We need a crimp-on ring cable lug for the panel builders and battery installers who buy our 50 mm² copper cable. They now hunt for lugs elsewhere, and half of what they find doesn't suit their tools. It's a commodity and has to be cheap. Plan on 500,000 a year.

It goes on stranded copper conductor, fine-stranded included, up to 10 mm across the strands. Fitters have presses with a hexagon die of 10 mm across flats, and they won't buy another. The other end bolts to a flat copper terminal with an M10 stud, a plain 20 mm washer and about 40 N m on the nut. Busbars often carry on underneath the lug, so nothing may stick down below the contact face. Fitters put their own shrink sleeve over the joint, so we don't supply insulation. Terminals sit close together: keep it within 60 mm long and 22 mm wide. Metal is most of the price, so stay under 25 g.

It carries 150 A all day, and I don't want more than 4 A/mm² anywhere between cable and terminal. It also has to survive a 5.75 kA short circuit for one second, the most our cable bears, without the surface melting. Terminals run from -40 to +80 °C, often in damp rooms, and the contact faces must stay good for years. The finished joint has to hold the standard pull of 3,000 N along the cable for a minute.

The designer's answer:

**What the cable, the die and the stud already decide**

Three neighbours are fixed: a 50 mm² conductor up to 10 mm across, a hexagon die of 10 mm across flats, and an M10 stud with a 20 mm washer. The lug is the copper between them. It carries 150 A at no more than 4 A/mm², so it needs at least 37.5 mm² of section wherever it carries the full current. It also takes 5.75 kA for a second from 80 °C, about 20 kN of clamping (40 N m / (0.2 × 10 mm)) and a 3,000 N pull.

**One piece of tube, flattened at one end**

A lug milled from bar would start from a block of about 20 × 15 × 55 mm, which is 147 g of copper for a part limited to 25 g. A forging wastes less, but its barrel still has to be bored. A lug stamped and rolled from 1.2 mm strip is cheap, but even a 22 mm palm of one layer has only 26.4 mm², or 5.7 A/mm². Its barrel also has an open seam, which a hexagon crimp can spread unless it is brazed.

Seamless tube avoids all of this. Pressed shut, its two walls become the palm, so the barrel's full section carries on to the bolt. The lug itself adds no joint to the current path, and there is little scrap.

The material is annealed copper ETP. Brass has about a quarter of copper's conductivity, so the short circuit would heat it by over 400 K and melt a tin coat. Soft copper also flows in the crimp and folds flat cold.

**The die picks the wall**

The bore comes first. At 10 mm it would leave no room for the largest conductor, and fine strands would catch. I take 11.1 mm, which leaves 1.1 mm.

The wall follows from the area inside the die. A 10 mm hexagon holds 86.6 mm². With a 1.0 mm wall, barrel and strands total 88 mm², barely solid, so a slightly light conductor leaves voids. With 1.5 mm they total 109 mm², which the die would have to squeeze 21 % past solid, and the lug would weigh about 27 g. A 1.2 mm wall gives 46.4 + 50 = 96.4 mm², which the die squeezes 10 % past solid. The tube is therefore 13.5 × 1.2 mm.

The barrel is straight for 14 mm. If the crimps cover that length, the strands, compacted to about 8 mm across, offer some 340 mm² of grip. The 3,000 N pull is then about 9 MPa of shear. The mouth has a 0.4 mm lead-in for the strands and a 0.2 mm break on the rim, which leaves 0.6 mm of flat wall between them.

**A palm that the washer can sit on**

The tube also sets the palm's width. Its mean circumference is 38.6 mm, and folded flat with round edges that makes 20 mm wide by 2.4 mm thick.

The hole is 10.5 mm, the fine clearance for M10, because a larger one would cost contact area. Its centre is 11 mm from the tip, so the washer does not overhang the tip even with 0.5 mm of play. It is as wide as the palm, so at the sides it slightly overhangs the round edges. The neck starts 13 mm behind the hole centre, which leaves 2.5 mm to the washer at worst. Beside the hole, 4.75 mm of palm remains on each side, nearly two palm thicknesses, enough for punching.

The washer presses on about 200 mm² of flat copper with 20 kN, or 100 MPa. Soft copper beds in under that, so the fitting instructions call for a conical washer on top of the flat one.

**Getting from flat to round**

The neck is a hollow dome 16 mm long, with the palm's folds running up its flanks. The upper wall has at least 2 mm further to travel than the lower, so the two ends no longer line up at the tip. Trimming both to one 15 mm radius evens them and removes the corners. There is no inspection window, since it would let damp in.

The barrel rises 5° from the contact face. Its underside is 0.1 mm above the terminal plane where the cylinder starts and 1.3 mm above it at the mouth. A busbar can run on underneath, with some room for the sleeve.

**How it is made at half a million a year**

- The tube is bent by its 5° on the stock length, then cut off, pressed shut cold to one side and punched. This asks for one wall thickness throughout and a hole wholly in the flat.
- The mouth is countersunk and the tip trimmed to its arc.
- Tumbling takes off the burrs. The tip edges and the hole's upper edge are rounded by 0.4 mm.
- Tin plating covers the outside and keeps the contact faces from oxidising. The bore is blind, so it is rinsed and dried hot.

The dome needs form jaws and a mandrel in the bore. A plain flattening press without a mandrel makes a straight ramp instead. I estimate that its palm comes out 20.5 mm wide with square edges, and that 11 mm stays free behind the stud axis. On that estimate the washer clears by only 0.5 mm at worst, so production can start that way only once trial pressings have shown it.

**Bought parts and assembly**

The only bought item is the annealed tube. Nothing is joined in the factory. On site the fitter slides on the sleeve, strips the cable, pushes the strands in, turns the palm to face its terminal, crimps, files off any fin and shrinks the sleeve. The palm then goes on the stud, followed by flat washer, conical washer and nut, and the cable is cleated near the terminal.

**Check against the brief**

- **Conductor and die:** the conductor fits, with 1.1 mm of room in the bore. The crimp is to be tested: it is 10 % past solid, and the 13.5 mm barrel is wider than the die's 11.5 mm across corners, so a fin may be pinched out where the die halves meet. A fin can cut fingers or pierce the sleeve and bare live copper. The fitting instructions therefore call for filing it flush before the sleeve is shrunk, and filed crimps must pass the tests before release.
- **Stud and washer:** met; 10.5 mm hole, washer clear of the neck by 2.5 mm. The plain ramp's 0.5 mm is an estimate, not yet shown.
- **Size:** met; 54.5 mm long (limit 60) and 20 mm wide (limit 22), or 20.5 mm with the plain ramp.
- **Mass:** met; about 21 g. The palm weighs 7.6 g, the neck about 7.5 g and the barrel 5.8 g.
- **Current density:** met in the barrel, not yet shown beside the hole; local peaks at the hole's edge are to be tested by temperature rise. The barrel runs at 150 / 46.4 = 3.2 A/mm², or about 3.6 where the crimp squeezes it. A neck thinned to 1.0 mm all round would reach 3.9. Beside the hole 21.6 mm² is left, but about half the current has entered the terminal by then. With even contact the density peaks at about 3.7, just behind the hole's centre. Uneven contact could take it past 4, so the current's spread has to be calculated before release.
- **Short circuit:** to be tested. With no cooling the barrel heats by about 110 K, to 190 °C, and tin melts at 232 °C. The palm just behind the hole's centre would reach about 230 °C, so the heat that the terminal draws off there has to be worked out. A neck of 1.0 mm all round would reach about 250 °C, so the form jaws and mandrel must leave at least 1.1 mm. A thinned neck has to be proved, as do the crimp and the contact face.
- **Nothing below the contact face:** met as drawn, but the barrel starts only 0.1 mm above it, so the bend's tolerance must run upwards only. A thick sleeve carried up to the neck could still touch a busbar, so the fitting instructions call for a thin one, at most 1 mm thick once shrunk, and have it stop on the crimp, short of the neck. Even with a corner of the hexagon downwards, the crimp leaves about 1.1 mm beneath it there.
- **Pull of 3,000 N:** to be tested. Beside the hole the stress is 3,000 / 21.6 = 139 MPa, below the tensile strength of soft copper but above its yield. The palm will bend into line with the pull.
- **Damp and long life:** to be tested. The palm's two layers touch but are not sealed to each other, and the sleeve closes only the cable end. If damp creeps in, the seam must be soldered shut. Soft copper also creeps, so the clamping force left after heat cycles must be measured.
- **Cost:** not costed; tube, pressing and tinning have to be priced at 500,000 a year before release.

The main weakness is the soft palm. Even as one solid layer it bends at about 1,700 N mm (20 × 2.4² / 4 × 60 MPa). That is roughly 50 N across the mouth, 33 mm from the washer's edge, or 410 N of pull along the cable. Layers that slip on each other bear less. A 1.5 mm wall would overfill the die and break the mass limit, so this stays open. The fitting instructions require the cable to be cleated near the terminal; the buyer has yet to say whether fitters always can. If not, the palm must be stiffened.

design.py (build123d, millimetres) builds the pieces and their assembly, and ends with product, the parts list, where each made piece names the folder of its shop programs. Its other words: order: each copy with the way it comes from, and how far; stands: false if it is held, hung or bolted down; mounted: what a wall, door or bench holds; yearly: how many are made in a year; spec: the ratings, loads, sizes and flows of such a product; tools: tool points with their payload.

FILE: design.py
"""Tinned copper crimp ring lug for a 50 mm2 cable and an M10 stud, pressed from tube."""
from math import comb, cos, pi, radians

from build123d import *


# Seamless, annealed tube
MATERIAL = "copper ETP"
TUBE_D = 13.5  # crimped in a hexagon die of 10 across flats; DIN 46235's die for 50 mm2 is too large
WALL = 1.2
BORE_D = TUBE_D - 2 * WALL

# Palm: tip at x = 0, contact face on z = 0
PALM_W = 20
PALM_T = 2 * WALL  # the two walls, pressed shut
FOLD_Y = PALM_W / 2 - WALL  # centre of the folded edges
TIP_R = 15
HOLE_D = 10.5  # ISO 273 fine, for an M10 stud; bolted with a flat and a conical washer
HOLE_X = 11
EDGE_ROLL = 0.4  # of the cut edges at the tip and the hole
SEAM = 0.1  # the line between the walls

# Barrel
BARREL_X = 40  # where the neck ends and the cylinder starts
BARREL_L = 14
RISE = 5  # degrees up from the contact face
RISE_R = 20  # of the tube's axis
LEAD_IN = 0.4  # guides the strands
EDGE_BREAK = 0.2  # round the rim

# Neck: a hollow dome on a curved foot, with the palm's folds running up its flanks.
FOOT_X = 24  # clears an ISO 7089 M10 washer
# Guide curves of crown, flank, belly and keel: degrees round the barrel, tangent lengths at palm and barrel
OUTSIDE = [(90, 1.5, 11.5), (10, 5.5, 9), (-50, 5.5, 10.5), (-90, 2, 6)]
INSIDE = [(90, 2.5, 11), (-5, 6.5, 10.5), (-40, 5.5, 10.5), (-90, 2, 6)]  # a wall further in
SECTIONS = 14  # closer together at the ends

ROOT = Plane(Pos(BARREL_X, 0, TUBE_D / 2 + RISE_R * (1 - cos(radians(RISE)))) * Rot(Y=-RISE) * Plane.YZ.location)
MOUTH = ROOT.offset(BARREL_L)


def guide(start, radius, angle, lead, trail):
    """Points on a Bezier curve that leaves the palm and meets the barrel without a kink."""
    end = ROOT.from_local_coords(Vector(radius, 0).rotate(Axis.Z, angle))
    front, back = start + (lead, 0, 0), end - ROOT.z_dir * trail
    back.Z = max(back.Z, start.Z)  # nothing stands below the contact face
    poles = [start, front, front, back, end]
    stations = [(1 - cos(pi * k / SECTIONS)) / 2 for k in range(1, SECTIONS)]
    return [sum((pole * comb(4, i) * t ** i * (1 - t) ** (4 - i) for i, pole in enumerate(poles)), Vector())
            for t in stations]


def neck_section(crown, flank, belly, keel):
    """An arc over and an arc under, joined by two round folds."""
    over, under = (Edge.make_three_point_arc((p.X, -p.Y, p.Z), mid, p) for mid, p in ((crown, flank), (keel, belly)))
    down, up, chord = (Vector(0, v.Y, v.Z) for v in (over % 1, under % 1, flank - belly))
    reach = chord.length / 3 / cos(radians(down.get_angle(-up) / 4)) ** 2
    fold = Edge.make_bezier(flank, flank + (over % 1) * reach / down.length,
                            belly + (under % 1) * reach / up.length, belly)
    return Wire([over, fold, under, fold.mirror(Plane.XZ)])


def neck(thickness, diameter, guides):
    """The loft from a flat, round-edged section at the palm's end to a circle at the barrel's root."""
    with BuildSketch(Plane.YZ.offset(FOOT_X)) as flat, Locations((0, WALL)):
        SlotCenterToCenter(2 * FOLD_Y, thickness)
    top, bottom = WALL + thickness / 2, WALL - thickness / 2
    starts = [(0, top), (FOLD_Y, top), (FOLD_Y, bottom), (0, bottom)]
    curves = [guide(Vector(FOOT_X, *start), diameter / 2, *row) for start, row in zip(starts, guides)]
    flank, belly = guides[1][0], guides[2][0]
    turns = [flank, 180 - flank, 180 - belly, 360 + belly, 360 + flank]
    ring = Wire([Edge.make_circle(diameter / 2, ROOT, a, b) for a, b in zip(turns, turns[1:])])
    return Solid.make_loft([flat.sketch.wire(), *map(neck_section, *curves), ring])


def make_lug():
    with BuildPart() as lug:
        # Palm with folded edges, trimmed to an arc
        with BuildSketch(Plane.YZ), Locations((0, WALL)):
            SlotOverall(PALM_W, PALM_T)
        extrude(amount=FOOT_X)
        with Locations((TIP_R, 0, 0)):
            Cylinder(TIP_R, TUBE_D, mode=Mode.INTERSECT)
        fillet(lug.faces().sort_by(Axis.X)[0].edges(), EDGE_ROLL)

        # Seam between the walls, seen at the tip
        with BuildSketch(Plane.XY.offset(WALL)):
            Rectangle(TIP_R, 2 * FOLD_Y)
            with Locations((TIP_R, 0)):
                Circle(TIP_R - SEAM, mode=Mode.SUBTRACT)
        extrude(amount=SEAM / 2, both=True, mode=Mode.SUBTRACT)

        # Stud hole
        with Locations((HOLE_X, 0, PALM_T)):
            Hole(HOLE_D / 2)
        fillet(lug.edges(Select.LAST).sort_by(Axis.Z)[-1], EDGE_ROLL)

        # Hollow neck
        add(neck(PALM_T, TUBE_D, OUTSIDE))
        add(neck(SEAM, BORE_D, INSIDE), mode=Mode.SUBTRACT)

        # Barrel
        with BuildSketch(ROOT):
            Circle(TUBE_D / 2)
            Circle(BORE_D / 2, mode=Mode.SUBTRACT)
        extrude(amount=BARREL_L)
        bore, rim = lug.faces().sort_by(Axis.X)[-1].edges().sort_by(SortBy.RADIUS)
        chamfer(bore, LEAD_IN)
        chamfer(rim, EDGE_BREAK)
    return lug.part


if __name__ == "__main__":
    assembly = Compound(children=[
        Location((0, 0, 0)) * make_lug(),  # Lug-1
    ])

product = {
    "name": "Tinned copper crimp ring lug, 50 mm2, M10",
    "yearly": 500000,
    "pieces": {"Lug": {"folder": "lug", "material": MATERIAL, "finish": "tin"}},
    "order": [{"put": ["Lug-1"]}],
    "stands": False,
    "mounted": ["Lug-1"],  # only the palm is clamped, under the terminal's washer
    "spec": {
        "mates": [["Lug-1", "lug M10", [HOLE_X, 0, 0], [0, 0, 1]]],
        # The terminal's nut frees the lug, which stays crimped to its cable
        "swap": {"pull": [0, 0, 1], "grip": "Lug-1", "live": False, "tools": True},
        # The crimp's pull-out test, which bends the soft palm; in service the cable is cleated
        "loads": [{"on": "Lug-1", "newtons": 3000, "way": MOUTH.z_dir, "at": MOUTH.origin}],
        # Bare metal: the equipment gives the insulation, and the cable sets the current
        "volts": 10000, "amps": 150, "hz": 50, "ka": 5.75, "watts_lost": 0.6,
        "size": [54.5, PALM_W, None], "grams": 21,
    },
}
